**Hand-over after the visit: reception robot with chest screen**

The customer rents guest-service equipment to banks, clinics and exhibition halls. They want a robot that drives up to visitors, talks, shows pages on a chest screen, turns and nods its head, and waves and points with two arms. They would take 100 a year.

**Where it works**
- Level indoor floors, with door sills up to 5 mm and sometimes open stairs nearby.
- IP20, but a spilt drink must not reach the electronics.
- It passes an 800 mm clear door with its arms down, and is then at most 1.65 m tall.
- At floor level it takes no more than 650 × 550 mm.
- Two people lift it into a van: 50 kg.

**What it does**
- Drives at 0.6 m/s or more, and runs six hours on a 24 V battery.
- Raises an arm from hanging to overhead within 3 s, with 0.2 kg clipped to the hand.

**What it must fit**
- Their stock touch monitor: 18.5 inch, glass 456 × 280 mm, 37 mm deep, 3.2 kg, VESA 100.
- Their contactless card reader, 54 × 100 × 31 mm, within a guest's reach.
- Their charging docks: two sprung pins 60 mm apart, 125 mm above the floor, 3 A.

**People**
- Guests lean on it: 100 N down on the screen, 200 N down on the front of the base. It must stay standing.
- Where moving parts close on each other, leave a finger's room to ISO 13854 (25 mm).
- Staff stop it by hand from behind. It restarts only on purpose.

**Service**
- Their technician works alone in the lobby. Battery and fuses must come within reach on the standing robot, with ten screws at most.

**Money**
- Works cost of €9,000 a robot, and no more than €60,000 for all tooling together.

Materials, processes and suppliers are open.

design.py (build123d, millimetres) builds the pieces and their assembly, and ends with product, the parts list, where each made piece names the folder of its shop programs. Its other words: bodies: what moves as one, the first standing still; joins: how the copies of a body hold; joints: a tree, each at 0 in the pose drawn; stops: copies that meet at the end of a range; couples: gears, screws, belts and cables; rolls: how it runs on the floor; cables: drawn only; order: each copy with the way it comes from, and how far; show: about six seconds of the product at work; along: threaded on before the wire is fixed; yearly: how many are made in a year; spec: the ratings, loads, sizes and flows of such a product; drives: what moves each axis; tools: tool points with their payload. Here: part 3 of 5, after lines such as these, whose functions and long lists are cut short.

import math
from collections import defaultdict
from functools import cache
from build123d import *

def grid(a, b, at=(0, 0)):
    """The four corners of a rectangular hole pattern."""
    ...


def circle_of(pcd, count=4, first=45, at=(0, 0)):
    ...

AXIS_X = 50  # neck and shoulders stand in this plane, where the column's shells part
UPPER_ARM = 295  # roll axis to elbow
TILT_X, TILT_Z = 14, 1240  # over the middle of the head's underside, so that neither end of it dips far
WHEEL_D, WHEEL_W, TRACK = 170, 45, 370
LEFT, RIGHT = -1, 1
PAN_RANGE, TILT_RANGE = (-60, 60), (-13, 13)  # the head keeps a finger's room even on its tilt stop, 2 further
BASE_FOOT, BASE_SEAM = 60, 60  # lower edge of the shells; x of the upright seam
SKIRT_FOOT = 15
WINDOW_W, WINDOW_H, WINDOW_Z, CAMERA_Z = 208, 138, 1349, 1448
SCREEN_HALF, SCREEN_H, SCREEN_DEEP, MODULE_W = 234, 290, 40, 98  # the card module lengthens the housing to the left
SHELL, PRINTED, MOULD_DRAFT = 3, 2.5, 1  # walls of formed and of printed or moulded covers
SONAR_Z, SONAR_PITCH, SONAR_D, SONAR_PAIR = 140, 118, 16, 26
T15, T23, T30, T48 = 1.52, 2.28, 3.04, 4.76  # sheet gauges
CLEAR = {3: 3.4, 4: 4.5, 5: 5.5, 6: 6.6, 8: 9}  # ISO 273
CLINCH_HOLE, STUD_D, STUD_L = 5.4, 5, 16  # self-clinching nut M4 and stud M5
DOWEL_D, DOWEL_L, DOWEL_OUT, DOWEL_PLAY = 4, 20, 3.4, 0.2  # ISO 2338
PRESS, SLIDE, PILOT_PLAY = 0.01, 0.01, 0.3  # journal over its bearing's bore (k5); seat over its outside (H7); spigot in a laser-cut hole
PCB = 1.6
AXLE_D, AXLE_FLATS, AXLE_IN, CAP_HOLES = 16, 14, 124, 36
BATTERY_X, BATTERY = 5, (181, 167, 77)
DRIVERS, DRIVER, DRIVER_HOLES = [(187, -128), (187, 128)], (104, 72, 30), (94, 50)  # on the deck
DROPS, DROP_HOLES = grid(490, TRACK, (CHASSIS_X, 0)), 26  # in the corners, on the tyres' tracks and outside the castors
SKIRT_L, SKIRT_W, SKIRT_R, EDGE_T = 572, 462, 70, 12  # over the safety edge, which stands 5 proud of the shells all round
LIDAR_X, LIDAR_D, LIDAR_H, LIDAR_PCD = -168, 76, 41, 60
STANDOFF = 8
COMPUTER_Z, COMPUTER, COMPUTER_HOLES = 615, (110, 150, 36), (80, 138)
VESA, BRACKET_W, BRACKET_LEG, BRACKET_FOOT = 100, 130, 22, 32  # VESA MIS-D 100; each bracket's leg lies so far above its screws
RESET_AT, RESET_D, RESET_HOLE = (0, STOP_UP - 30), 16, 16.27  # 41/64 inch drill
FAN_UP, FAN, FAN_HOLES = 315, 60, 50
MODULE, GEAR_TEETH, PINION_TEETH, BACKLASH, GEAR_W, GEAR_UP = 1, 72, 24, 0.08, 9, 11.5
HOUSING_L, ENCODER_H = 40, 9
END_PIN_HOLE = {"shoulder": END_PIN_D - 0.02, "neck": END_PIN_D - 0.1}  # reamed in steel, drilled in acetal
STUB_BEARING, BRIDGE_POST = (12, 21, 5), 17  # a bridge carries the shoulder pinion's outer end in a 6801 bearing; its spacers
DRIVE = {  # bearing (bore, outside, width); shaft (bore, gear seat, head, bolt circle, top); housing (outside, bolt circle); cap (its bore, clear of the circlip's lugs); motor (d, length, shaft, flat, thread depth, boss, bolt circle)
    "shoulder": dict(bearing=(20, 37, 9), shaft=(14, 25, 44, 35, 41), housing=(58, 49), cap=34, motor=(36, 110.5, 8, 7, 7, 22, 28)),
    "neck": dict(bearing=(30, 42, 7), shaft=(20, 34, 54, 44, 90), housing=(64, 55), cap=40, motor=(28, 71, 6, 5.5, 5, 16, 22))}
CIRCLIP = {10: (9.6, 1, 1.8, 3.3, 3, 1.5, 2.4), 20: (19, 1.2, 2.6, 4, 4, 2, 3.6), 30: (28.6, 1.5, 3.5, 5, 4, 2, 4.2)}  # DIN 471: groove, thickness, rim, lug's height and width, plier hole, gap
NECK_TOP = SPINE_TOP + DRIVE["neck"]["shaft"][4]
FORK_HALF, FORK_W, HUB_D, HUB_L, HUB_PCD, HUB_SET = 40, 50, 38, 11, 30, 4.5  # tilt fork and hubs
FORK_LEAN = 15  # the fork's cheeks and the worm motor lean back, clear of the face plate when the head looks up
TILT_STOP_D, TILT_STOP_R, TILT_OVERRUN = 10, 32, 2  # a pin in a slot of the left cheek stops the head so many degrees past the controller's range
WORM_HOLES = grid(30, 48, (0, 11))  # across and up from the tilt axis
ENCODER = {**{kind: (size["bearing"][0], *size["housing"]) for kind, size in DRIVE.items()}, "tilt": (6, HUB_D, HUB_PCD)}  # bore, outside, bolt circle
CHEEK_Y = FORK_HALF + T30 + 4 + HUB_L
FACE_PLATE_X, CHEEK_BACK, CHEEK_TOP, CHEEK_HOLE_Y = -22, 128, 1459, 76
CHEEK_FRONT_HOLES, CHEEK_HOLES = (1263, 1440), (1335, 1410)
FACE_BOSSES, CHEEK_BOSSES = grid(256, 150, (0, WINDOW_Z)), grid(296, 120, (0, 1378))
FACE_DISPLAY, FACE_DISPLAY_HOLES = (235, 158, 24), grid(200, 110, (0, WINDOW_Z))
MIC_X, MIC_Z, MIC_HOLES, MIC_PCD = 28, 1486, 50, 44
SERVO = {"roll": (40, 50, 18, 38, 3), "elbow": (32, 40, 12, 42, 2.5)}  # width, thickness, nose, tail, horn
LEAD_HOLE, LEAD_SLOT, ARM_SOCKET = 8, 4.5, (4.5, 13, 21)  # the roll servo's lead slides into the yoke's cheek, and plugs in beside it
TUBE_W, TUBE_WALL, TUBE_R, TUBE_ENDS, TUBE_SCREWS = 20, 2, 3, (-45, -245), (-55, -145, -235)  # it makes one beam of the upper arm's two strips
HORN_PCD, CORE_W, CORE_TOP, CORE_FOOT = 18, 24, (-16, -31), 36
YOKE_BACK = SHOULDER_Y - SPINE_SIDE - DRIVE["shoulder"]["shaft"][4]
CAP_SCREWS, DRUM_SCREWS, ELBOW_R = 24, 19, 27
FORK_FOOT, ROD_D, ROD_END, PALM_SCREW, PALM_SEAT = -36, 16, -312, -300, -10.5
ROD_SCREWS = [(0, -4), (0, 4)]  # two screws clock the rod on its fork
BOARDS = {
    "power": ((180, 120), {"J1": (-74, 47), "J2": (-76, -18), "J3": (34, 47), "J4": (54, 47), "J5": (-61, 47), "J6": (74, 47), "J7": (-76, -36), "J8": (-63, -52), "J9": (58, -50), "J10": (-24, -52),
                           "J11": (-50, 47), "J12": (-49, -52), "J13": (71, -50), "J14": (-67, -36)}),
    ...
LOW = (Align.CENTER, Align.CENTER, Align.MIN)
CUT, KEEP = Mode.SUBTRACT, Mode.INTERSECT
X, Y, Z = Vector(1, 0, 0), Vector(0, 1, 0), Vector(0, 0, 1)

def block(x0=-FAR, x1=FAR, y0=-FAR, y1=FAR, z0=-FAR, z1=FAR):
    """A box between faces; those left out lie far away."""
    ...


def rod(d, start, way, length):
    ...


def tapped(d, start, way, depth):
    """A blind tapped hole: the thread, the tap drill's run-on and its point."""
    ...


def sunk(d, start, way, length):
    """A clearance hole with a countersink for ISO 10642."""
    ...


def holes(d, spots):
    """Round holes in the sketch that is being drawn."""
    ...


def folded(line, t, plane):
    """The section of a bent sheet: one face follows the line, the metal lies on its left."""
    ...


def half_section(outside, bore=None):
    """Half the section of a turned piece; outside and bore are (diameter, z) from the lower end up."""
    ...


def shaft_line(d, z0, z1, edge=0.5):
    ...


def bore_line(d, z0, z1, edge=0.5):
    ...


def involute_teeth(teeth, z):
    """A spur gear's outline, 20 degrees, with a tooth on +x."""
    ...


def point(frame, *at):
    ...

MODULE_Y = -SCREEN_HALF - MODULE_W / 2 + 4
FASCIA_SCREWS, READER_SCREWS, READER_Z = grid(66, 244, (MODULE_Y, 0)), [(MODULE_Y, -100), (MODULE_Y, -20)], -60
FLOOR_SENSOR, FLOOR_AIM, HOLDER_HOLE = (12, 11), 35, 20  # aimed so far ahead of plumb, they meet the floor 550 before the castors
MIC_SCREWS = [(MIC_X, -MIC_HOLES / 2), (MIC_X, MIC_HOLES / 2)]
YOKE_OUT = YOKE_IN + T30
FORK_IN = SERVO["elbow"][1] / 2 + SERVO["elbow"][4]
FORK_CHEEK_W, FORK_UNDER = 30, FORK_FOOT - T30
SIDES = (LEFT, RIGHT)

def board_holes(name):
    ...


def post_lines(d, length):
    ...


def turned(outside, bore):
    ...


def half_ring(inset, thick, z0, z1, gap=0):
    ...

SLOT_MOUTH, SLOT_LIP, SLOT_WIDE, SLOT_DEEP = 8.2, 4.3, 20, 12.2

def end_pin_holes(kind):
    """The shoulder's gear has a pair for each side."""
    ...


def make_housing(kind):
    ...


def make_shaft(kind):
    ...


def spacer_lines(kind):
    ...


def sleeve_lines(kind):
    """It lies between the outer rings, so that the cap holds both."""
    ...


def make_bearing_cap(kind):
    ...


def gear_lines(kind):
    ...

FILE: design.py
def make_gear(kind):
    with BuildPart() as gear:
        revolve(half_section([(80, GEAR_UP), (80, GEAR_UP + GEAR_W)], gear_lines(kind)[1]), Axis.Z)
        extrude(involute_teeth(GEAR_TEETH, GEAR_UP), amount=GEAR_W, dir=Z, mode=KEEP)
        add([s for x, y in circle_of(DRIVE[kind]["shaft"][3], first=0) for s in sunk(4, (x, y, GEAR_UP), Z, GEAR_W)], mode=CUT)
        add([rod(END_PIN_HOLE[kind], (x, y, GEAR_UP), Z, GEAR_W) for x, y in end_pin_holes(kind)], mode=CUT)
    return gear.part


PINION_HUB, PINION_FOOT, SET_UP = 18, 5.3, 8.4


STUB_TOP = 28
D_BORE, D_FLAT = DRIVE["shoulder"]["motor"][2] + 0.04, DRIVE["shoulder"]["motor"][3] - DRIVE["shoulder"]["motor"][2] / 2 + 0.02  # fits the shafts of the shoulder and tilt motors, with their flat


def pinion_lines(kind):
    """The shoulder's has a stub for the bridge, and a pilot hole for the broach."""
    tip, top, stub, pilot = MODULE * (PINION_TEETH + 2), GEAR_UP + GEAR_W, STUB_BEARING[0] - 0.02, 2 * int(D_FLAT)
    outside = [(PINION_HUB - 0.6, PINION_FOOT), (PINION_HUB, PINION_FOOT + 0.3), (PINION_HUB, GEAR_UP), (tip, GEAR_UP), (tip, top)]
    if kind == "neck":
        return outside, bore_line(DRIVE[kind]["motor"][2] + 0.02, PINION_FOOT, top, 0.4)
    return outside + [(stub, top), (stub, STUB_TOP - 0.5), (stub - 1, STUB_TOP)], [(pilot + 2.8, PINION_FOOT), (pilot, PINION_FOOT + 1.4), (pilot, STUB_TOP)]


def make_pinion(kind):
    outside, bore = pinion_lines(kind)
    with BuildPart() as pinion:
        revolve(half_section(outside[:3] + [(PINION_HUB, outside[4][1])] + outside[5:], bore), Axis.Z)
        extrude(involute_teeth(PINION_TEETH, GEAR_UP) - Face(Wire.make_circle(8, Plane.XY.offset(GEAR_UP))), amount=GEAR_W, dir=Z)
        add(rod(3, (0, 0, SET_UP), X, 12), mode=CUT)
        if kind == "shoulder":
            add(rod(D_BORE, (0, 0, 0), Z, STUB_TOP) & block(x1=D_FLAT), mode=CUT)
    return pinion.part


def make_shoulder_housing():
    return make_housing("shoulder")


def make_neck_housing():
    return make_housing("neck")


def make_shoulder_shaft():
    return make_shaft("shoulder")


def make_neck_shaft():
    return make_shaft("neck")


def make_shoulder_spacer():
    return turned(*spacer_lines("shoulder"))


def make_neck_spacer():
    return turned(*spacer_lines("neck"))


def make_shoulder_sleeve():
    return turned(*sleeve_lines("shoulder"))


def make_neck_sleeve():
    return turned(*sleeve_lines("neck"))


def make_shoulder_bearing_cap():
    return make_bearing_cap("shoulder")


def make_neck_bearing_cap():
    return make_bearing_cap("neck")


def make_shoulder_gear():
    return make_gear("shoulder")


def make_neck_gear():
    return make_gear("neck")


def make_shoulder_pinion():
    return make_pinion("shoulder")


def make_neck_pinion():
    return make_pinion("neck")


# ---------------------------------------------------------------- head frame
FORK_OUT = FORK_HALF + T30
FORK_AT = Pos(TILT_X - AXIS_X, 0, TILT_Z) * Rot(0, FORK_LEAN, 0)  # the tilt axis in the fork


def make_tilt_fork():
    """Its foot is on the neck shaft; its cheeks are cranked forward to the tilt axis."""
    half, knee = FORK_W / 2, NECK_TOP + 12
    top = [point(FORK_AT, x, 0, z) for x, z in ((half, 44), (-half, 44), (-half, -22))]
    with BuildPart() as fork:
        extrude(folded([(-FORK_OUT, TILT_Z + 60), (-FORK_OUT, NECK_TOP), (FORK_OUT, NECK_TOP), (FORK_OUT, TILT_Z + 60)], T30, Plane.YZ), amount=2 * FORK_W, both=True)
        with BuildSketch(Plane.XZ) as side:
            Polygon((-half, NECK_TOP), (half, NECK_TOP), (half, knee), *((p.X, p.Z) for p in top), (-half, knee), align=None)
            fillet([side.vertices().sort_by_distance((p.X, p.Z, 0))[0] for p in top], 6)
        extrude(amount=FORK_W, both=True, mode=KEEP)
        add([rod(DRIVE["neck"]["shaft"][0] + 6 + PILOT_PLAY, (0, 0, NECK_TOP), Z, 5), *(rod(CLEAR[4], (x, y, NECK_TOP), Z, 5) for x, y in circle_of(DRIVE["neck"]["shaft"][3]))], mode=CUT)
        bores = [rod(14, (0, 0, 0), Y, 50), *(rod(CLEAR[5], (0, 0, up), -Y, 50) for up in (0, TILT_STOP_R)), *(rod(CLEAR[4], (x, 0, z), Y, 50) for x, z in WORM_HOLES)]
        add([bore.moved(FORK_AT) for bore in bores], mode=CUT)
    return fork.part


def tilt_hub_lines():
    """With a pilot hole for the broach."""
    pilot = 2 * int(D_FLAT)
    return shaft_line(HUB_D, 0, HUB_L), [(pilot + 2.8, 0), (pilot, 1.4), (pilot, HUB_L)]


def tilt_bearing_seat_lines():
    return shaft_line(HUB_D, 0, HUB_L), [(19, 0), (19, HUB_L - 7), (22 + SLIDE, HUB_L - 7), (22 + SLIDE, HUB_L - 0.5), (23, HUB_L)]  # 608 bearing


def make_hub(lines):
    with BuildPart() as hub:
        revolve(half_section(*lines), Axis.Z)
        add([rod(3, (x, y, 0), Z, HUB_L) for x, y in circle_of(HUB_PCD)], mode=CUT)
    return hub.part


def make_tilt_hub():
    with BuildPart() as hub:
        add(make_hub(tilt_hub_lines()))
        add(rod(D_BORE, (0, 0, 0), Z, HUB_L) & block(x1=D_FLAT), mode=CUT)  # the flat carries the torque
        add(rod(5, (0, 0, HUB_SET), X, HUB_D), mode=CUT)  # a set screw takes up its play
    return hub.part


def make_tilt_bearing_seat():
    return make_hub(tilt_bearing_seat_lines())


def tilt_pin_lines():
    """Its tip passes the cheek, and carries the encoder's ring."""
    length, journal, tip = CHEEK_Y - FORK_OUT, 8 + PRESS / 2, ENCODER["tilt"][0]  # 8 k5, for a 608 bearing
    end = length + T23 + ENCODER_H
    return [(11, 0), (12, 0.5), (12, length - 7), (journal, length - 7), (journal, length - 0.5), (7, length), (tip, length), (tip, end - 0.5), (tip - 1, end)], None


def make_tilt_pin():
    with BuildPart() as pin:
        revolve(half_section(*tilt_pin_lines()), Axis.Z)
        add(tapped(5, (0, 0, 0), Z, 8), mode=CUT)
    return pin.part


def tilt_stop_lines():
    return post_lines(TILT_STOP_D, round(CHEEK_Y + T23 + 1 - FORK_OUT))


def make_tilt_stop():
    with BuildPart() as stop:
        revolve(half_section(*tilt_stop_lines()), Axis.Z)
        add(tapped(5, (0, 0, 0), Z, 8), mode=CUT)
    return stop.part


def make_head_cheek(side):
    front, out = FACE_PLATE_X + T30, CHEEK_HOLE_Y + 8
    line = [(front, out), (front, CHEEK_Y), (CHEEK_BACK, CHEEK_Y), (CHEEK_BACK, out)]
    with BuildPart() as cheek:
        extrude(folded(line, T23, Plane.XY.offset(TILT_Z - 22)), amount=CHEEK_TOP + 22 - TILT_Z, dir=Z)
        with BuildSketch(Plane.XZ):
            Polygon((-40, 1200), (140, 1200), (140, 1320), (CHEEK_BACK - 10, 1320), (TILT_X + 22, TILT_Z - 22), (front + 10, TILT_Z - 22), (front + 10, 1256), (-40, 1256), align=None)
            Polygon((AXIS_X + 40, CHEEK_TOP), (CHEEK_BACK - 10, CHEEK_HOLES[1] + 14), (140, CHEEK_HOLES[1] + 14), (140, CHEEK_TOP), align=None)  # lets the driver reach the face's screw
            if side == LEFT:
                half = TILT_RANGE[1] + TILT_OVERRUN - math.degrees(0.3 / TILT_STOP_R)
                SlotArc(Edge.make_circle(TILT_STOP_R, Plane((TILT_X, TILT_Z, 0)), 90 - FORK_LEAN - half, 90 - FORK_LEAN + half), TILT_STOP_D + 0.6)
            with Locations((AXIS_X + 4, 1368)):
                RectangleRounded(90, 110, 15)
            add(holes(CLEAR[3], circle_of(HUB_PCD, at=(TILT_X, TILT_Z))) + holes(19, [(TILT_X, TILT_Z)]))
        extrude(amount=100, both=True, mode=CUT)
        add([rod(CLEAR[4], (front, CHEEK_HOLE_Y, z), X, 5) for z in CHEEK_FRONT_HOLES] + [rod(CLINCH_HOLE, (CHEEK_BACK, CHEEK_HOLE_Y, z), -X, 5) for z in CHEEK_HOLES], mode=CUT)
        if side == LEFT:
            mirror(about=Plane.XZ, mode=Mode.REPLACE)
    return cheek.part


def make_left_head_cheek():
    return make_head_cheek(LEFT)


def make_right_head_cheek():
    return make_head_cheek(RIGHT)


CAMERA_HOLES = grid(22, 22, (0, CAMERA_Z))


def make_face_plate():
    with BuildPart() as plate:
        with BuildSketch(Plane.YZ.offset(FACE_PLATE_X)) as outline:
            half = [(135, 1256), (136, 1300), (153, 1310), (153, 1445), (40, 1467)]
            Polygon(*half, *((-y, z) for y, z in half[::-1]), align=None)
            fillet(outline.vertices(), 4)
            with Locations((0, WINDOW_Z)):
                RectangleRounded(100, 120, 15, mode=CUT)
            add(holes(CLEAR[3], FACE_BOSSES + CHEEK_BOSSES + FACE_DISPLAY_HOLES + CAMERA_HOLES) + holes(12, [(0, CAMERA_Z)]), mode=CUT)
            add(holes(CLINCH_HOLE, [(side * CHEEK_HOLE_Y, z) for side in SIDES for z in CHEEK_FRONT_HOLES]), mode=CUT)
        extrude(amount=T30)
    return plate.part


# ---------------------------------------------------------------- arm cores
YOKE_LOOM = -YOKE_BACK + 17


def make_shoulder_yoke():
    """One half of the yoke; the other is the same piece turned round."""
    bore, _, _, pcd, _ = DRIVE["shoulder"]["shaft"]
    with BuildPart() as yoke:
        extrude(folded([(0.2, -YOKE_BACK), (YOKE_OUT, -YOKE_BACK), (YOKE_OUT, 40)], T30, Plane.XY), amount=40, both=True)
        with BuildSketch(Plane.YZ):
            Circle(CAP_SCREWS + 6)
            Rectangle(100, 40, align=(Align.MAX, Align.CENTER))
            add(holes(CLEAR[3], circle_of(HORN_PCD)) + holes(3, [(0, -CAP_SCREWS), (0, CAP_SCREWS)]) + holes(LEAD_HOLE, [(0, 0)]), mode=CUT)
            Rectangle(50, LEAD_SLOT, align=(Align.MIN, Align.CENTER), mode=CUT)
            with Locations((YOKE_LOOM, 0)):
                Rectangle(ARM_SOCKET[0] + 0.2, ARM_SOCKET[1] + 0.2, mode=CUT)
        extrude(amount=50, both=True, mode=KEEP)
        add([rod(bore + 6 + PILOT_PLAY, (0, -YOKE_BACK, 0), Y, 5), *(rod(CLEAR[4], (x, -YOKE_BACK, z), Y, 5) for x, z in circle_of(pcd))], mode=CUT)
    return yoke.part


CORE_SCREWS = [(k * 7, z) for k in (-1, 1) for z in (*CORE_TOP, CORE_FOOT - UPPER_ARM)]


def make_arm_core():
    top, foot = CORE_TOP[0] + 5, CORE_FOOT - UPPER_ARM - 5
    with BuildPart() as core:
        with BuildSketch(Plane.XZ):
            with Locations((0, (top + foot) / 2)):
                RectangleRounded(CORE_W, top - foot, 3)
            add(holes(CLEAR[3], CORE_SCREWS + [(0, z) for z in TUBE_SCREWS]), mode=CUT)
        extrude(amount=T23 / 2, both=True)
    return core.part


def make_arm_tube():
    deep = SERVO["roll"][0]
    with BuildPart() as tube:
        with BuildSketch(Plane.XY.offset(TUBE_ENDS[1])):
            RectangleRounded(TUBE_W, deep, TUBE_R)
            RectangleRounded(TUBE_W - 2 * TUBE_WALL, deep - 2 * TUBE_WALL, TUBE_R - TUBE_WALL, mode=CUT)
        extrude(amount=TUBE_ENDS[0] - TUBE_ENDS[1])
        add([rod(3, (0, -deep / 2, z), Y, deep) for z in TUBE_SCREWS], mode=CUT)
    return tube.part


def make_elbow_fork():
    out = FORK_IN + T30
    with BuildPart() as fork:
        extrude(folded([(-out, 20), (-out, FORK_UNDER), (out, FORK_UNDER), (out, 20)], T30, Plane.YZ), amount=FORK_CHEEK_W / 2, both=True)
        with BuildSketch(Plane.XZ):
            Circle(FORK_CHEEK_W / 2)
            Rectangle(FORK_CHEEK_W, 50, align=(Align.CENTER, Align.MAX))
            add(holes(CLEAR[3], circle_of(HORN_PCD)), mode=CUT)
        extrude(amount=50, both=True, mode=KEEP)
        add([rod(CLEAR[4], (x, y, FORK_FOOT), -Z, 5) for x, y in ROD_SCREWS], mode=CUT)
    return fork.part


def make_forearm_rod():
    with BuildPart() as core:
        add(rod(ROD_D, (0, 0, ROD_END), Z, FORK_UNDER - ROD_END))
        add([s for x, y in ROD_SCREWS for s in tapped(4, (x, y, FORK_UNDER), -Z, 15)] + [rod(4, (0, -10, PALM_SCREW), Y, 20)], mode=CUT)
    return core.part


def make_board(name):
    with BuildPart() as board:
        with BuildSketch():
            RectangleRounded(*BOARDS[name][0], 3)
            add(holes(3.2, board_holes(name)), mode=CUT)
        extrude(amount=PCB)
    return board.part


def make_power_board():
    return make_board("power")


def make_base_board():
    return make_board("base")


def make_body_board():
    return make_board("body")


# ---------------------------------------------------------------- standard parts
KEY = {"ISO4762": {3: 2.5, 4: 3, 5: 4, 6: 5, 8: 6}, "ISO7380": {3: 2, 4: 2.5, 5: 3, 6: 4, 8: 5}, "ISO10642": {3: 2, 4: 2.5, 6: 4}, "ISO4026": {3: 1.5, 5: 2.5}}
HEAD_D = {"ISO4762": {3: 5.5, 4: 7, 5: 8.5, 6: 10, 8: 13}, "ISO7380": {3: 5.7, 4: 7.6, 5: 9.5, 6: 10.5, 8: 14}}
NUT = {4: (7, 3.2), 5: (8, 4.7), 6: (10, 5.2)}  # ISO 4032: across flats, height
LOCK_NUT = {4: 5, 5: 6.2, 6: 7}  # ISO 10511: height


def hexagon(flats, z0, z1):
    corners = circle_of(flats / math.cos(math.pi / 6), 6, 0)
    return Solid.extrude(Face(Wire.make_polygon([(x, y, z0) for x, y in corners])), (0, 0, z1 - z0))


def make_screw(standard, d, length):
    tip = [(0.8 * d, -length), (d, 0.1 * d - length)]
    if standard == "ISO4762":
        head = HEAD_D[standard][d]
        line = tip + [(d, 0), (head, 0), (head, 0.9 * d), (head - 0.2 * d, d)]
    elif standard == "ISO7380":
        head = HEAD_D[standard][d]
        line = tip + [(d, 0), (head, 0), (head, 0.08 * d), (0.85 * head, 0.32 * d), (0.5 * head, 0.55 * d)]
    else:
        line = tip + ([(d, -0.62 * d), (2.24 * d, 0)] if standard == "ISO10642" else [(d, 0)])
    with BuildPart() as screw:
        revolve(half_section(line), Axis.Z)
        add(hexagon(KEY[standard][d], line[-1][1] - 0.38 * d, line[-1][1]), mode=CUT)
    return screw.part


def make_tube(bore, outside, z0, z1):
    with BuildPart() as tube:
        add(rod(outside, (0, 0, z0), Z, z1 - z0))
        add(rod(bore, (0, 0, z0), Z, z1 - z0), mode=CUT)
    return tube.part


def make_nut(d, flats=None, high=None):
    with BuildPart() as nut:
        add(hexagon(flats or NUT[d][0], 0, high or NUT[d][1]))
        add(rod(d, (0, 0, 0), Z, 20), mode=CUT)
    return nut.part


def make_lock_nut(d):
    flats, high = NUT[d]
    with BuildPart() as nut:
        add([hexagon(flats, 0, high), rod(0.94 * flats, (0, 0, 0), Z, LOCK_NUT[d])])
        add(rod(d, (0, 0, 0), Z, 20), mode=CUT)
    return nut.part


def make_standoff():
    with BuildPart() as standoff:
        add([hexagon(5.5, 0, STANDOFF), rod(3, (0, 0, 0), -Z, 6)])
        add(rod(3, (0, 0, STANDOFF), -Z, 6), mode=CUT)
    return standoff.part


def make_slot_nut():
    """Its sprung ball holds its shoulders under the slot's lips, so it stays where it is set; z = 0 is the profile's face, y runs along the slot."""
    with BuildPart() as nut:
        add([block(-6.7, 6.7, -10, 10, -SLOT_LIP - 4.5, -SLOT_LIP), block(-3.9, 3.9, -10, 10, -SLOT_LIP, -2), rod(5, (0, 6.5, -SLOT_LIP), -Z, SLOT_DEEP - SLOT_LIP - 2)])
        with Locations((0, 6.5, 2 - SLOT_DEEP + 0.01)):
            Sphere(2)
        add(rod(6, (0, 0, 0), -Z, 20), mode=CUT)
    return nut.part


def make_circlip(d):
    groove, thick, rim, lug, wide, hole, gap = CIRCLIP[d]
    inner, aside = groove / 2, (gap + wide) / 2
    with BuildPart() as clip:
        with BuildSketch() as flat:
            with Locations((0, 0.2 * rim)):
                Circle(inner + 0.8 * rim)
            with Locations((-aside, -0.6 * inner), (aside, -0.6 * inner)):
                Rectangle(wide, inner + lug, align=(Align.CENTER, Align.MAX))
            Circle(inner + lug, mode=KEEP)
            Circle(inner, mode=CUT)
            Rectangle(gap, inner + 2 * lug, align=(Align.CENTER, Align.MAX), mode=CUT)
            fillet(flat.vertices(), 0.15 * rim)
            add(holes(hole, [(k * aside, -math.sqrt((inner + lug - hole) ** 2 - aside ** 2)) for k in (-1, 1)]), mode=CUT)
        extrude(amount=thick)
    return clip.part


def make_bush(bore, outside, length, flange):
    """As moulded, it is 0.04 larger than the reamed hole."""
    with BuildPart() as bush:
        add([make_tube(bore, outside + 0.04, 1 - length, 0), make_tube(bore, flange, 0, 1)])
    return bush.part


def make_grommet(hole, bore, panel):
    with BuildPart() as grommet:
        add([make_tube(bore, hole, -panel, 0), make_tube(bore, hole + 4, 0, 2), make_tube(bore, hole + 4, -panel - 2, -panel)])
    return grommet.part

def make_lead_bush(hole, bore, panel):
    with BuildPart() as bush:
        add([make_tube(bore, hole - 0.1, -panel, 0), make_tube(bore, hole + 3, 0, 1)])
    return bush.part


def make_dowel(d=DOWEL_D, length=DOWEL_L):
    return turned(shaft_line(d, 0, length, d / 10), None)


def make_clinch_stud():
    return turned([(STUD_D, 0), (STUD_D, STUD_L - 0.6), (STUD_D - 1.2, STUD_L)], None)


def make_clinch_nut():
    with BuildPart() as nut:
        add([make_tube(4, CLINCH_HOLE, -0.9, 0), make_tube(4, 7.9, 0, 2)])
    return nut.part


def make_inner_ring(bore, outside, width):
    """With the balls and seals."""
    return turned([(bore + 0.72 * (outside - bore), z) for z in (0, width)], bore_line(bore, 0, width, 0.3))


def make_outer_ring(bore, outside, width):
    return turned(shaft_line(outside, 0, width, 0.3), [(bore + 0.72 * (outside - bore) + 0.6, z) for z in (0, width)])


# ---------------------------------------------------------------- bought units; each thread is (d, mouth, way, depth)
def with_threads(solids, threads, hollows=()):
    with BuildPart() as unit:
        add(solids)
        add([*hollows, *(rod(*thread) for thread in threads)], mode=CUT)
    return unit.part


HUB_D_MOTOR, AXLE_OUT = 138, TRACK / 2 - AXLE_IN  # the hub motor's axle points to -y


def make_hub_motor_stator():
    with BuildPart() as stator:
        add(rod(AXLE_D, (0, -AXLE_OUT, 0), Y, AXLE_OUT))
        add([block(y1=-WHEEL_W / 2 - 2.5, z0=k * AXLE_FLATS / 2, z1=k * 20) for k in (-1, 1)], mode=CUT)
        add(rod(HUB_D_MOTOR - 22, (0, -14, 0), Y, 28))
        add(rod(8, (0, -AXLE_OUT, 0), Y, 6), mode=CUT)  # the lead leaves here
    return stator.part


def make_hub_motor_rotor():
    with BuildPart() as rotor:
        add(rod(HUB_D_MOTOR, (0, -WHEEL_W / 2 + 1, 0), Y, WHEEL_W - 2))
        add([rod(HUB_D_MOTOR - 21, (0, -14.2, 0), Y, 28.4), rod(AXLE_D + 0.1, (0, 0, 0), -Y, 30)], mode=CUT)
    return rotor.part


def make_tyre():
    with BuildPart() as tyre:
        add(rod(WHEEL_D, (0, -WHEEL_W / 2, 0), Y, WHEEL_W))
        fillet(tyre.edges().filter_by(GeomType.CIRCLE), 9)
        add(rod(HUB_D_MOTOR, (0, -WHEEL_W, 0), Y, 2 * WHEEL_W), mode=CUT)
    return tyre.part


def make_battery():
    with BuildPart() as pack:
        Box(*BATTERY, align=LOW)
        fillet(pack.edges(), 3)
    return pack.part


def make_flanged_case(size, pattern, hole, flange=2, fins=0):
    """A driver or computer: a case with a foot that reaches past its two ends along x."""
    length, width, high = size
    with BuildPart() as case:
        Box(length, width, flange, align=LOW)
        Box(pattern[0] - 12, width, high, align=LOW)
        add([rod(hole, (x, y, 0), Z, flange) for x, y in grid(*pattern)], mode=CUT)
        add([block(y0=(k - (fins - 1) / 2) * 8 - 2, y1=(k - (fins - 1) / 2) * 8 + 2, z0=high - 6) for k in range(fins)], mode=CUT)
    return case.part


def make_wheel_driver():
    return make_flanged_case(DRIVER, DRIVER_HOLES, CLEAR[4], fins=7)


def make_computer():
    return make_flanged_case((COMPUTER[1], COMPUTER[0], COMPUTER[2]), COMPUTER_HOLES[::-1], CLEAR[4], fins=11)


def make_drop_sensor():
    with BuildPart() as sensor:
        add([block(-7, 7, -17, 17, -2, 0), block(-7, 7, -9, 9, -16, 0)])
        add([rod(CLEAR[3], (0, k * DROP_HOLES / 2, 0), -Z, 2) for k in (-1, 1)] + [rod(6, (0, k * 4, -16), Z, 1) for k in (-1, 1)], mode=CUT)
    return sensor.part


def make_floor_sensor():
    """Its lens lies at z = 0 and looks down."""
    d, long = FLOOR_SENSOR
    with BuildPart() as sensor:
        revolve(half_section(shaft_line(d, 0, long)), Axis.Z)
        add(rod(d - 4, (0, 0, 0), Z, 0.5), mode=CUT)
    return sensor.part


def make_arm_socket():
    """It snaps into the yoke's cheek from inside; z = 0 is the cheek's inner face."""
    thick, wide, long = ARM_SOCKET
    with BuildPart() as socket:
        add([block(-thick / 2, thick / 2, -wide / 2, wide / 2, T30 + 2 - long, T30 + 2), block(-thick / 2, thick / 2, -wide / 2 - 2, wide / 2 + 2, -1.5, 0)])
        add([block(-1.5, 1.5, k * wide / 2, k * (wide / 2 + 0.6), T30 + 0.1, T30 + 1.5) for k in (-1, 1)])  # barbs
        add([block(-1.25, 1.25, 3 * k - 5.75, 3 * k - 3.25, -4, T30 + 2) for k in range(4)], mode=CUT)
    return socket.part


def make_reset_button():
    with BuildPart() as button:
        add([rod(RESET_D + 3, (0, 0, 0), Z, 2), rod(RESET_D, (0, 0, 0), -Z, 18), rod(RESET_D - 4, (0, 0, 2), Z, 2), *(block(k * 3 - 0.3, k * 3 + 0.3, -1.4, 1.4, -24, -18) for k in (-1, 1))])
        add([block(k * (RESET_D / 2 - 0.5), k * (RESET_D / 2 + 0.7), -1.5, 1.5, -SHELL - 3, -SHELL - 0.15) for k in (-1, 1)])  # barbs
    return button.part


def make_safety_edge():
    return half_ring(0, EDGE_T, SKIRT_FOOT, BASE_FOOT - 0.5, gap=1)


def make_sonar():
    """Two transducers whose faces lie in the skin at z = 0, on their board."""
    with BuildPart() as sonar:
        add([block(-22.5, 22.5, -10, 10, -13.6, -12), *(rod(SONAR_D, (k * SONAR_PAIR / 2, 0, -0.3), -Z, 12) for k in (-1, 1))])
        add([rod(SONAR_D - 3, (k * SONAR_PAIR / 2, 0, 0), -Z, 1.3) for k in (-1, 1)], mode=CUT)
    return sonar.part


LIDAR_THREADS = [(3, (x, y, 0), Z, 6) for x, y in circle_of(LIDAR_PCD)]


def make_scanner():
    return with_threads([rod(LIDAR_D, (0, 0, 0), Z, 18), rod(LIDAR_D - 6, (0, 0, 18), Z, LIDAR_H - 18)], LIDAR_THREADS, [rod(12, (-LIDAR_D / 2, k * 13, 30), X, 9) for k in (-1, 1)])


def make_main_switch():
    with BuildPart() as switch:
        add([rod(23, (0, 0, 0), Z, 2), rod(20.2, (0, 0, 0), -Z, 18), rod(17, (0, 0, 2), Z, 5), *(block(k * 4 - 0.4, k * 4 + 0.4, -3, 3, -26, -18) for k in (-1, 1))])
        add([block(k * 10, k * 11, -2, 2, -SHELL - 3, -SHELL - 0.15) for k in (-1, 1)])  # barbs
    return switch.part


def make_charge_socket():
    with BuildPart() as socket:
        add([rod(10, (0, 0, 0), Z, 2), rod(8, (0, 0, 0), -Z, 8), rod(6.5, (0, 0, -8), -Z, 5)])
        add(rod(5.6, (0, 0, 2), -Z, 9), mode=CUT)
    return socket.part


def make_fan():
    with BuildPart() as fan:
        with BuildSketch():
            RectangleRounded(FAN, FAN, 4)
            add(holes(4.3, grid(FAN_HOLES, FAN_HOLES)) + holes(57, [(0, 0)]), mode=CUT)
        extrude(amount=15)
        add([rod(28, (0, 0, 0), Z, 14), block(-29, 29, -1.5, 1.5, 0, 2), block(-1.5, 1.5, -29, 29, 0, 2)])
        add([block(12, 27.5, -6, 6, -0.5, 0.5).moved(Rot(0, 0, k * 360 / 7) * Pos(0, 0, 8.5) * Rot(35, 0, 0)) for k in range(7)])
    return fan.part


VESA_THREADS = [(4, (SCREEN_DEEP - SHELL, y, z), -X, 9) for y, z in grid(VESA, VESA)]
GLASS = (2 * SCREEN_HALF - 12, SCREEN_H - 10)


def make_chest_display():
    return with_threads([block(0, 3, -GLASS[0] / 2, GLASS[0] / 2, -GLASS[1] / 2, GLASS[1] / 2), block(3, SCREEN_DEEP - SHELL, -216, 216, -128, 128)], VESA_THREADS)


READER_THREADS = [(3, (SCREEN_DEEP - SHELL, y, z), -X, 7) for y, z in READER_SCREWS]


def make_card_reader():
    return with_threads([block(6, SCREEN_DEEP - SHELL, MODULE_Y - 27, MODULE_Y + 27, READER_Z - 50, READER_Z + 50)], READER_THREADS)


FACE_THREADS = [(3, (FACE_PLATE_X, y, z), -X, 7) for y, z in FACE_DISPLAY_HOLES]


def make_face_display():
    width, high, thick = FACE_DISPLAY
    return with_threads([block(FACE_PLATE_X - thick, FACE_PLATE_X, -width / 2, width / 2, WINDOW_Z - high / 2, WINDOW_Z + high / 2)], FACE_THREADS)


CAMERA_THREADS = [(3, (FACE_PLATE_X, y, z), -X, 7) for y, z in CAMERA_HOLES]


def make_camera():
    return with_threads([block(FACE_PLATE_X - 18, FACE_PLATE_X, -15, 15, CAMERA_Z - 15, CAMERA_Z + 15), rod(19, (FACE_PLATE_X, 0, CAMERA_Z), -X, 34)], CAMERA_THREADS,
                        [rod(9, (FACE_PLATE_X - 34, 0, CAMERA_Z), X, 1)])


def make_microphones():
    with BuildPart() as ring:
        add([rod(62, (MIC_X, 0, MIC_Z), -Z, PCB), *(rod(6, (x, y, MIC_Z), Z, 5) for x, y in circle_of(MIC_PCD, at=(MIC_X, 0)))])
        add([rod(CLEAR[3], (x, y, MIC_Z), -Z, PCB) for x, y in MIC_SCREWS], mode=CUT)
    return ring.part


def motor_threads(kind):
    return [(3, (x, y, 0), -Z, DRIVE[kind]["motor"][4]) for x, y in circle_of(DRIVE[kind]["motor"][6])]


def make_worm_shaft():
    with BuildPart() as shaft:
        add(rod(8, (0, 0, -8), Z, 23))
        add(block(x0=3, z0=3), mode=CUT)
    return shaft.part


def make_encoder_case(kind):
    """It lies on its mount at z = 0."""
    journal, outside, pcd = ENCODER[kind]
    with BuildPart() as case:
        add(make_tube(journal + 2, outside, -ENCODER_H, 0))
        add([make_tube(journal, journal + 10.2, 1.9 - ENCODER_H, 0), *(rod(CLEAR[3], (x, y, 0), -Z, ENCODER_H) for x, y in circle_of(pcd))], mode=CUT)
    return case.part


def make_encoder_ring(kind):
    journal = ENCODER[kind][0]
    return make_tube(journal + 0.05, journal + 10, 2 - ENCODER_H, -1)


WORM_THREADS = [(4, (z, x, 0), -Z, 6) for x, z in WORM_HOLES]


def make_worm_motor():
    """The shaft points to +z; the motor lies along +x."""
    return with_threads([block(-18, 40, -20, 20, -33, 0), rod(31.5, (40, 0, -16.5), X, 56), rod(13, (0, 0, 0), Z, 1)], WORM_THREADS, [rod(8.1, (0, 0, -8), Z, 12)])


def servo_threads(kind):
    """The roll servo's horns face along x, the elbow servo's along y; both have their axis at the origin."""
    width, thick, nose, _, _ = SERVO[kind]
    if kind == "roll":
        return [(3, (x, k * width / 2, z), Y * -k, 7) for k in (-1, 1) for x, z in [(-DRUM_SCREWS, 0), (DRUM_SCREWS, 0), *(at for at in CORE_SCREWS if at[1] in CORE_TOP)]]
    return [(3, (x, k * thick / 2, CORE_FOOT), Y * -k, 7) for k in (-1, 1) for x in (-7, 7)] + [(3, (0, 0, -nose), Z, 6)]


def horn_threads(kind):
    reach = SERVO[kind][1] / 2 + SERVO[kind][4]
    return [(3, (k * reach, a, b), X * -k, 6) if kind == "roll" else (3, (a, k * reach, b), Y * -k, 6) for k in (-1, 1) for a, b in circle_of(HORN_PCD)]


def horn_shape(kind, play=0):
    _, thick, _, _, horn = SERVO[kind]
    axis, reach = X if kind == "roll" else Y, thick / 2 + horn
    return [rod(8 + play, axis * -reach, axis, 2 * reach), *(rod(23 + play, axis * k * reach, axis * -k, 6 + play / 2) for k in (-1, 1))]


def make_servo_case(kind):
    width, thick, nose, tail, _ = SERVO[kind]
    with BuildPart() as case:
        add(block(-thick / 2, thick / 2, -width / 2, width / 2, -tail, nose) if kind == "roll" else block(-width / 2, width / 2, -thick / 2, thick / 2, -nose, tail))
        fillet(case.edges().filter_by(Axis.X if kind == "roll" else Axis.Y), 3)
        add(horn_shape(kind, 0.1) + [rod(*thread) for thread in servo_threads(kind)], mode=CUT)
    return case.part


def make_servo_horn(kind):
    with BuildPart() as horn:
        add(horn_shape(kind))
        faces = horn.faces().sort_by(Axis.X if kind == "roll" else Axis.Y)
        chamfer([faces[end].outer_wire().edge() for end in (0, -1)], 0.5)  # leads into the fork
    return with_threads([horn.part], horn_threads(kind))


# ---------------------------------------------------------------- catalogue units
SWIVEL_D = 50  # wheel diameter
SWIVEL_W = 20  # tread width
SWIVEL_H = 70  # total height, floor to plate top
SWIVEL_PL = 60  # plate length
SWIVEL_PW = 60  # plate width
SWIVEL_PT = 2  # plate thickness
SWIVEL_HX = 48  # bolt holes apart, along the plate's length
SWIVEL_HY = 48  # bolt holes apart, along its width
SWIVEL_HOLE = 6.2  # bolt hole
SWIVEL_OFF = 23  # axle behind the swivel axis
SWIVEL_HUB = 25  # hub length, between the fork's legs
SWIVEL_AXLE = 6  # axle bolt
SWIVEL_T = 2  # fork sheet thickness
SWIVEL_RACE = 40  # diameter of the swivel bearing
SWIVEL_RH = 8  # height of the swivel bearing


def make_swivel_plate():
    with BuildPart() as plate:
        with Locations((0, 0, -SWIVEL_PT / 2)):
            Box(SWIVEL_PL, SWIVEL_PW, SWIVEL_PT)
        fillet(plate.edges().filter_by(Axis.Z), 2.5 * SWIVEL_PT)
        with GridLocations(SWIVEL_HX, SWIVEL_HY, 2, 2):
            Hole(SWIVEL_HOLE / 2)
        with Locations((0, 0, -SWIVEL_PT)):  # upper ball race
            Cone(0.36 * SWIVEL_RACE, 0.46 * SWIVEL_RACE, 0.45 * SWIVEL_RH, rotation=(180, 0, 0), align=(Align.CENTER, Align.CENTER, Align.MIN))
        floor = SWIVEL_PT + SWIVEL_RH + SWIVEL_T
        with Locations((0, 0, -floor / 2 - 0.2)):  # king pin, riveted under the fork
            Cylinder(SWIVEL_AXLE / 2 + 1, floor + 0.4 - SWIVEL_PT)
        with Locations((0, 0, -floor - 0.2)):
            Cone(0.8 * SWIVEL_AXLE + 1, 0.6 * SWIVEL_AXLE, 0.3 * SWIVEL_AXLE, rotation=(180, 0, 0), align=(Align.CENTER, Align.CENTER, Align.MIN))
        Cylinder(0.8 * SWIVEL_AXLE, SWIVEL_PT, mode=Mode.SUBTRACT)  # the pin's head lies sunk in the plate
    return plate.part


def make_swivel_fork():
    top, axle = -SWIVEL_PT - SWIVEL_RH, SWIVEL_D / 2 - SWIVEL_H
    with BuildPart() as fork:
        with BuildSketch(Plane.YZ):  # bent sheet: a crown and two legs
            with Locations((0, top - SWIVEL_H)):
                RectangleRounded(SWIVEL_HUB + 2 * SWIVEL_T, 2 * SWIVEL_H, 2.5 * SWIVEL_T)
                RectangleRounded(SWIVEL_HUB, 2 * SWIVEL_H - 2 * SWIVEL_T, 1.5 * SWIVEL_T, mode=Mode.SUBTRACT)
        extrude(amount=2 * SWIVEL_D, both=True)
        with BuildSketch(Plane.XZ):  # outline from the side
            with Locations((-SWIVEL_OFF, axle)):
                Circle(1.3 * SWIVEL_AXLE)
            with Locations((0, top - SWIVEL_RH / 2)):
                Rectangle(SWIVEL_RACE, SWIVEL_RH)
            make_hull()
        extrude(amount=SWIVEL_D, both=True, mode=Mode.INTERSECT)
        with Locations((0, 0, top)):  # lower ball race
            Cone(SWIVEL_RACE / 2, 0.46 * SWIVEL_RACE, 0.5 * SWIVEL_RH, align=(Align.CENTER, Align.CENTER, Align.MIN))
        with Locations((0, 0, top)):
            Cylinder(SWIVEL_AXLE / 2 + 1.1, 3 * SWIVEL_RH, mode=Mode.SUBTRACT)
        with Locations(Location((-SWIVEL_OFF, 0, axle), (90, 0, 0))):
            Cylinder(SWIVEL_AXLE / 2, SWIVEL_HUB + 2 * SWIVEL_T + 1.6 * SWIVEL_AXLE)
        for side in (-1, 1):  # bolt head and nut
            with BuildSketch(Plane((-SWIVEL_OFF, side * (SWIVEL_HUB / 2 + SWIVEL_T), axle), (1, 0, 0), (0, side, 0))):
                RegularPolygon(0.8 * SWIVEL_AXLE, 6, major_radius=False)
            extrude(amount=0.65 * SWIVEL_AXLE)
    return fork.part


def make_swivel_wheel():
    with BuildPart() as wheel:
        with Locations(Location((-SWIVEL_OFF, 0, SWIVEL_D / 2 - SWIVEL_H), (90, 0, 0))):
            Cylinder(SWIVEL_D / 2, SWIVEL_W)
        fillet(wheel.edges().filter_by(GeomType.CIRCLE), 0.16 * SWIVEL_W)
        for side in (-1, 1):
            with Locations(Location((-SWIVEL_OFF, side * SWIVEL_W / 2, SWIVEL_D / 2 - SWIVEL_H), (90, 0, 0))):
                Cylinder(0.38 * SWIVEL_D, 0.06 * SWIVEL_W, mode=Mode.SUBTRACT)  # the rim lies in from the tread
                Cylinder(0.33 * SWIVEL_D, 0.6 * SWIVEL_W, mode=Mode.SUBTRACT)
        with Locations(Location((-SWIVEL_OFF, 0, SWIVEL_D / 2 - SWIVEL_H), (90, 0, 0))):
            Cylinder(0.9 * SWIVEL_AXLE + 2, SWIVEL_HUB - 0.4)
            Cylinder(SWIVEL_AXLE / 2 + 0.1, 2 * SWIVEL_HUB, mode=Mode.SUBTRACT)
    return wheel.part


SHOULDER_MOTOR_D = 36  # gearbox diameter
SHOULDER_MOTOR_MOTOR = 35.8  # motor diameter
SHOULDER_MOTOR_GEAR = 39.5  # gearbox length, longer with each stage
SHOULDER_MOTOR_CAN = 57  # motor length behind it
SHOULDER_MOTOR_ENC = 14  # encoder's length behind the motor, without its plug; 0 without one
SHOULDER_MOTOR_SHAFT = 8  # shaft diameter
SHOULDER_MOTOR_FLAT = 7  # shaft thickness at the flat
SHOULDER_MOTOR_CUT = 15  # length of the flat
SHOULDER_MOTOR_E = 20  # shaft length from the front face
SHOULDER_MOTOR_BOSS = 22  # centring boss diameter
SHOULDER_MOTOR_BH = 2.5  # centring boss height
SHOULDER_MOTOR_PCD = 28  # bolt circle
SHOULDER_MOTOR_N = 4  # tapped holes
SHOULDER_MOTOR_MS = 3  # thread of the holes
SHOULDER_MOTOR_DEEP = 7  # depth of the holes


def make_shoulder_motor_gearbox():
    with BuildPart() as box:
        with Locations((0, 0, -SHOULDER_MOTOR_GEAR / 2)):
            Cylinder(SHOULDER_MOTOR_D / 2, SHOULDER_MOTOR_GEAR)
        chamfer(box.edges(), 0.4)
        with BuildSketch(Plane.XY.offset(-SHOULDER_MOTOR_DEEP - 1), Plane.XY.offset(2 - SHOULDER_MOTOR_GEAR)):
            Circle(SHOULDER_MOTOR_D / 2)
            Circle(SHOULDER_MOTOR_D / 2 - 0.4, mode=Mode.SUBTRACT)
        extrude(amount=0.5, mode=Mode.SUBTRACT)  # joints of front cover, ring gear and motor flange
        with Locations((0, 0, SHOULDER_MOTOR_BH / 2)):
            Cylinder(SHOULDER_MOTOR_BOSS / 2, SHOULDER_MOTOR_BH)
        with PolarLocations(SHOULDER_MOTOR_PCD / 2, SHOULDER_MOTOR_N, 45):
            Cylinder(SHOULDER_MOTOR_MS / 2, 2 * SHOULDER_MOTOR_DEEP, mode=Mode.SUBTRACT)
        Cylinder(SHOULDER_MOTOR_SHAFT / 2 + 0.1, 2 * SHOULDER_MOTOR_DEEP, mode=Mode.SUBTRACT)
    return box.part


def make_shoulder_motor_motor():
    end = -SHOULDER_MOTOR_GEAR - SHOULDER_MOTOR_CAN
    with BuildPart() as motor:
        with Locations((0, 0, end + SHOULDER_MOTOR_CAN / 2)):
            Cylinder(SHOULDER_MOTOR_MOTOR / 2, SHOULDER_MOTOR_CAN)
        fillet(motor.edges().group_by(Axis.Z)[0], SHOULDER_MOTOR_MOTOR * 0.03)
        with Locations((0, 0, end + SHOULDER_MOTOR_CAN * 0.45)):
            Cylinder(SHOULDER_MOTOR_MOTOR / 2 + 0.08, SHOULDER_MOTOR_CAN * 0.6)  # flux ring rolled round the can
        if SHOULDER_MOTOR_ENC:
            with Locations((0, 0, end - SHOULDER_MOTOR_ENC / 2)):
                Cylinder(SHOULDER_MOTOR_MOTOR * 0.45, SHOULDER_MOTOR_ENC)  # encoder under its cap
            with Locations((0, -SHOULDER_MOTOR_MOTOR * 0.2, end - SHOULDER_MOTOR_ENC - 2)):
                Box(15, 5, 5)  # six-way plug
            with Locations((0, -SHOULDER_MOTOR_MOTOR * 0.2, end - SHOULDER_MOTOR_ENC - 3)):
                Box(13, 3.6, 4, mode=Mode.SUBTRACT)
        else:
            with Locations((0, 0, end - 1)):
                Cylinder(SHOULDER_MOTOR_MOTOR * 0.16, 2)  # rear bearing
            with Locations((SHOULDER_MOTOR_MOTOR * 0.33, 0, end - 2.5), (-SHOULDER_MOTOR_MOTOR * 0.33, 0, end - 2.5)):
                Box(0.5, SHOULDER_MOTOR_MOTOR * 0.09, 7)  # terminals
    return motor.part


def make_shoulder_motor_shaft():
    with BuildPart() as shaft:
        with Locations((0, 0, (SHOULDER_MOTOR_E - SHOULDER_MOTOR_DEEP) / 2)):
            Cylinder(SHOULDER_MOTOR_SHAFT / 2, SHOULDER_MOTOR_E + SHOULDER_MOTOR_DEEP)
        chamfer(shaft.edges().group_by(Axis.Z)[-1], 0.4)
        with Locations((SHOULDER_MOTOR_FLAT, 0, SHOULDER_MOTOR_E - SHOULDER_MOTOR_CUT / 2)):
            Box(SHOULDER_MOTOR_SHAFT, SHOULDER_MOTOR_SHAFT, SHOULDER_MOTOR_CUT, mode=Mode.SUBTRACT)  # the flat
    return shaft.part


NECK_MOTOR_D = 28  # gearbox diameter
NECK_MOTOR_MOTOR = 27.7  # motor diameter
NECK_MOTOR_GEAR = 33  # gearbox length, longer with each stage
NECK_MOTOR_CAN = 38  # motor length behind it
NECK_MOTOR_ENC = 0  # encoder's length behind the motor, without its plug; 0 without one
NECK_MOTOR_SHAFT = 6  # shaft diameter
NECK_MOTOR_FLAT = 5.5  # shaft thickness at the flat
NECK_MOTOR_CUT = 12  # length of the flat
NECK_MOTOR_E = 16  # shaft length from the front face
NECK_MOTOR_BOSS = 16  # centring boss diameter
NECK_MOTOR_BH = 2  # centring boss height
NECK_MOTOR_PCD = 22  # bolt circle
NECK_MOTOR_N = 4  # tapped holes
NECK_MOTOR_MS = 3  # thread of the holes
NECK_MOTOR_DEEP = 5  # depth of the holes


def make_neck_motor_gearbox():
    with BuildPart() as box:
        with Locations((0, 0, -NECK_MOTOR_GEAR / 2)):
            Cylinder(NECK_MOTOR_D / 2, NECK_MOTOR_GEAR)
        chamfer(box.edges(), 0.4)
        with BuildSketch(Plane.XY.offset(-NECK_MOTOR_DEEP - 1), Plane.XY.offset(2 - NECK_MOTOR_GEAR)):
            Circle(NECK_MOTOR_D / 2)
            Circle(NECK_MOTOR_D / 2 - 0.4, mode=Mode.SUBTRACT)
        extrude(amount=0.5, mode=Mode.SUBTRACT)  # joints of front cover, ring gear and motor flange
        with Locations((0, 0, NECK_MOTOR_BH / 2)):
            Cylinder(NECK_MOTOR_BOSS / 2, NECK_MOTOR_BH)
        with PolarLocations(NECK_MOTOR_PCD / 2, NECK_MOTOR_N, 45):
            Cylinder(NECK_MOTOR_MS / 2, 2 * NECK_MOTOR_DEEP, mode=Mode.SUBTRACT)
        Cylinder(NECK_MOTOR_SHAFT / 2 + 0.1, 2 * NECK_MOTOR_DEEP, mode=Mode.SUBTRACT)
    return box.part


def make_neck_motor_motor():
    end = -NECK_MOTOR_GEAR - NECK_MOTOR_CAN
    with BuildPart() as motor:
        with Locations((0, 0, end + NECK_MOTOR_CAN / 2)):
            Cylinder(NECK_MOTOR_MOTOR / 2, NECK_MOTOR_CAN)
        fillet(motor.edges().group_by(Axis.Z)[0], NECK_MOTOR_MOTOR * 0.03)
        with Locations((0, 0, end + NECK_MOTOR_CAN * 0.45)):
            Cylinder(NECK_MOTOR_MOTOR / 2 + 0.08, NECK_MOTOR_CAN * 0.6)  # flux ring rolled round the can
        if NECK_MOTOR_ENC:
            with Locations((0, 0, end - NECK_MOTOR_ENC / 2)):
                Cylinder(NECK_MOTOR_MOTOR * 0.45, NECK_MOTOR_ENC)  # encoder under its cap
            with Locations((0, -NECK_MOTOR_MOTOR * 0.2, end - NECK_MOTOR_ENC - 2)):
                Box(15, 5, 5)  # six-way plug
            with Locations((0, -NECK_MOTOR_MOTOR * 0.2, end - NECK_MOTOR_ENC - 3)):
                Box(13, 3.6, 4, mode=Mode.SUBTRACT)
        else:
            with Locations((0, 0, end - 1)):
                Cylinder(NECK_MOTOR_MOTOR * 0.16, 2)  # rear bearing
            with Locations((NECK_MOTOR_MOTOR * 0.33, 0, end - 2.5), (-NECK_MOTOR_MOTOR * 0.33, 0, end - 2.5)):
                Box(0.5, NECK_MOTOR_MOTOR * 0.09, 7)  # terminals
    return motor.part


def make_neck_motor_shaft():
    with BuildPart() as shaft:
        with Locations((0, 0, (NECK_MOTOR_E - NECK_MOTOR_DEEP) / 2)):
            Cylinder(NECK_MOTOR_SHAFT / 2, NECK_MOTOR_E + NECK_MOTOR_DEEP)
        chamfer(shaft.edges().group_by(Axis.Z)[-1], 0.4)
        with Locations((NECK_MOTOR_FLAT, 0, NECK_MOTOR_E - NECK_MOTOR_CUT / 2)):
            Box(NECK_MOTOR_SHAFT, NECK_MOTOR_SHAFT, NECK_MOTOR_CUT, mode=Mode.SUBTRACT)  # the flat
    return shaft.part


SPEAKER_FRAME_W = 52  # frame's width, both ways
SPEAKER_FRAME_DEEP = 32  # depth behind the flange
SPEAKER_FRAME_CUT = 48  # cut-out
SPEAKER_FRAME_PITCH = 42  # between the screw holes, both ways
SPEAKER_FRAME_HOLE = 3.4  # screw hole
SPEAKER_FRAME_TRAY = 18  # basket depth
SPEAKER_FRAME_MAG = 40  # magnet diameter
SPEAKER_FRAME_MAG_T = 8  # magnet thickness
SPEAKER_FRAME_MAG_ID = 20  # magnet's hole
SPEAKER_FRAME_PLATE = 3  # thickness of each steel plate at the magnet


def make_speaker_frame_frame():
    a, b = SPEAKER_FRAME_CUT / 2 - 1.5, min(SPEAKER_FRAME_MAG / 2 + 3, SPEAKER_FRAME_CUT / 2 - 2)
    with BuildPart() as frame:
        with BuildSketch(Plane.XZ):  # 0.8 mm sheet, pressed to a bowl
            with BuildLine():
                Polyline((0, -SPEAKER_FRAME_TRAY), (b, -SPEAKER_FRAME_TRAY), (a + 0.9, 0), (a + 0.9, 0.8), (a, 0.8), (b - 0.9, -SPEAKER_FRAME_TRAY + 0.8), (0, -SPEAKER_FRAME_TRAY + 0.8), close=True)
            make_face()
        revolve(axis=Axis.Z)
        with PolarLocations((a + b) / 2, 4):
            with Locations((0, 0, -SPEAKER_FRAME_TRAY * 0.48)):
                Box(12, SPEAKER_FRAME_CUT * 0.42, SPEAKER_FRAME_TRAY * 0.5, mode=Mode.SUBTRACT)  # windows behind the cone
        with BuildSketch():
            with BuildSketch(mode=Mode.PRIVATE) as rounds:
                Circle(SPEAKER_FRAME_W / 2)
                with GridLocations(SPEAKER_FRAME_PITCH, SPEAKER_FRAME_PITCH, 2, 2):
                    Circle(SPEAKER_FRAME_HOLE)
            make_hull(rounds.sketch.edges())
            Circle(a, mode=Mode.SUBTRACT)
            with GridLocations(SPEAKER_FRAME_PITCH, SPEAKER_FRAME_PITCH, 2, 2):
                Circle(SPEAKER_FRAME_HOLE / 2, mode=Mode.SUBTRACT)
        extrude(amount=0.8)
        with Locations((0, 0, -SPEAKER_FRAME_TRAY), (0, 0, -SPEAKER_FRAME_TRAY - SPEAKER_FRAME_PLATE - SPEAKER_FRAME_MAG_T)):
            Cylinder(SPEAKER_FRAME_MAG / 2 - 1, SPEAKER_FRAME_PLATE, align=(Align.CENTER, Align.CENTER, Align.MAX))
        with Locations((0, 0, -SPEAKER_FRAME_TRAY)):
            Cylinder(SPEAKER_FRAME_MAG_ID / 2 - 2, SPEAKER_FRAME_DEEP - SPEAKER_FRAME_TRAY, align=(Align.CENTER, Align.CENTER, Align.MAX))  # the pole
    return frame.part


def make_speaker_frame_magnet():
    with BuildPart() as magnet:
        with Locations((0, 0, -SPEAKER_FRAME_TRAY - SPEAKER_FRAME_PLATE)):
            Cylinder(SPEAKER_FRAME_MAG / 2, SPEAKER_FRAME_MAG_T, align=(Align.CENTER, Align.CENTER, Align.MAX))
            Cylinder(SPEAKER_FRAME_MAG_ID / 2, SPEAKER_FRAME_MAG_T, align=(Align.CENTER, Align.CENTER, Align.MAX), mode=Mode.SUBTRACT)
        chamfer(magnet.edges().filter_by(GeomType.CIRCLE), 0.5)
    return magnet.part


def make_speaker_frame_cone():
    a, c, low, roll = SPEAKER_FRAME_CUT / 2 - 1.5, SPEAKER_FRAME_MAG_ID / 2 - 1.4, -SPEAKER_FRAME_TRAY + 2.5, 0.08 * SPEAKER_FRAME_W
    with BuildPart() as cone:
        with BuildSketch(Plane.XZ):  # edge, half-round roll, cone and dust cap: one curve drawn twice, 0.4 mm apart
            with BuildLine():
                for z in (0.8, 1.2):
                    Line((a + 1.5, z), (a - 0.5, z))
                    ThreePointArc((a - 0.5, z), (a - 0.5 - roll / 2, z + 0.35 * roll), (a - 0.5 - roll, z))
                    Line((a - 0.5 - roll, z), (c, low + z))
                    ThreePointArc((c, low + z), (c / 2, low + z + 0.26 * c), (0, low + z + 0.35 * c))
                Line((a + 1.5, 0.8), (a + 1.5, 1.2))
                Line((0, low + 0.35 * c + 0.8), (0, low + 0.35 * c + 1.2))
            make_face()
        revolve(axis=Axis.Z)
        with BuildSketch(Plane.XY.offset(0.8)):  # the card ring that holds the edge down
            Circle(SPEAKER_FRAME_W / 2 - 0.5)
            Circle(a + 0.5, mode=Mode.SUBTRACT)
            with GridLocations(SPEAKER_FRAME_PITCH, SPEAKER_FRAME_PITCH, 2, 2):
                Circle(SPEAKER_FRAME_HOLE, mode=Mode.SUBTRACT)
        extrude(amount=1.2)
    return cone.part


def make_speaker_frame_terminals():
    inner = SPEAKER_FRAME_MAG / 2 - 0.9
    long = min(SPEAKER_FRAME_CUT / 2 - 0.8, SPEAKER_FRAME_MAG / 2 + 8) - inner  # so that the tags pass the cut-out
    with BuildPart() as terminals:
        with Locations((0, -inner, -SPEAKER_FRAME_TRAY)):
            Box(10, 2.8, 1, align=(Align.CENTER, Align.MAX, Align.MAX))  # fibre board under the bowl's floor
        with Locations((-3, -inner, -SPEAKER_FRAME_TRAY - 1), (3, -inner, -SPEAKER_FRAME_TRAY - 1)):
            Box(2.4, long, 0.5, align=(Align.CENTER, Align.MAX, Align.MAX))
    return terminals.part


EMERGENCY_STOP_D = 22  # threaded body in the hole
EMERGENCY_STOP_COLLAR = 29.5  # collar diameter
EMERGENCY_STOP_COLLAR_H = 11  # collar height
EMERGENCY_STOP_HEAD = 40  # mushroom head diameter
EMERGENCY_STOP_HEAD_H = 19  # head height
EMERGENCY_STOP_RISE = 39  # head's top above the panel, without a key
EMERGENCY_STOP_TRAVEL = 5  # travel to the latch
EMERGENCY_STOP_KEY_D = 0  # lock barrel in the head, 0 for twist release
EMERGENCY_STOP_PANEL = 2  # panel thickness that it is drawn for
EMERGENCY_STOP_MAX_PANEL = 5  # thickest panel
EMERGENCY_STOP_NUT = 29  # fixing ring diameter
EMERGENCY_STOP_NUT_H = 6  # fixing ring height
EMERGENCY_STOP_DEEP = 47  # depth behind the panel's front, without solder tabs
EMERGENCY_STOP_BLOCK_W = 10  # width of one contact block
EMERGENCY_STOP_BLOCK_L = 38  # length of the contact blocks
EMERGENCY_STOP_BLOCKS = 2  # contact blocks side by side
EMERGENCY_STOP_SCREW = 5.5  # head of a terminal screw, turned from behind (0: solder tabs)
EMERGENCY_STOP_TERM_W = 0  # solder tab's width (0: screw terminals)
EMERGENCY_STOP_TERM_T = 0  # solder tab's thickness
EMERGENCY_STOP_TERM_L = 0  # solder tab's length


def make_emergency_stop_body():
    with BuildPart() as body:
        Cylinder(EMERGENCY_STOP_COLLAR / 2, EMERGENCY_STOP_COLLAR_H, align=(Align.CENTER, Align.CENTER, Align.MIN))
        fillet(body.edges().group_by(Axis.Z)[-1], 1.2)
        Cylinder(EMERGENCY_STOP_D / 2, EMERGENCY_STOP_MAX_PANEL + EMERGENCY_STOP_NUT_H + 2, rotation=(180, 0, 0), align=(Align.CENTER, Align.CENTER, Align.MIN))
        with Locations((0, 0, EMERGENCY_STOP_COLLAR_H)):
            Cylinder(0.41 * EMERGENCY_STOP_D + 0.15, 2 * EMERGENCY_STOP_TRAVEL + 2, mode=Mode.SUBTRACT)  # the head's stem slides here
    return body.part
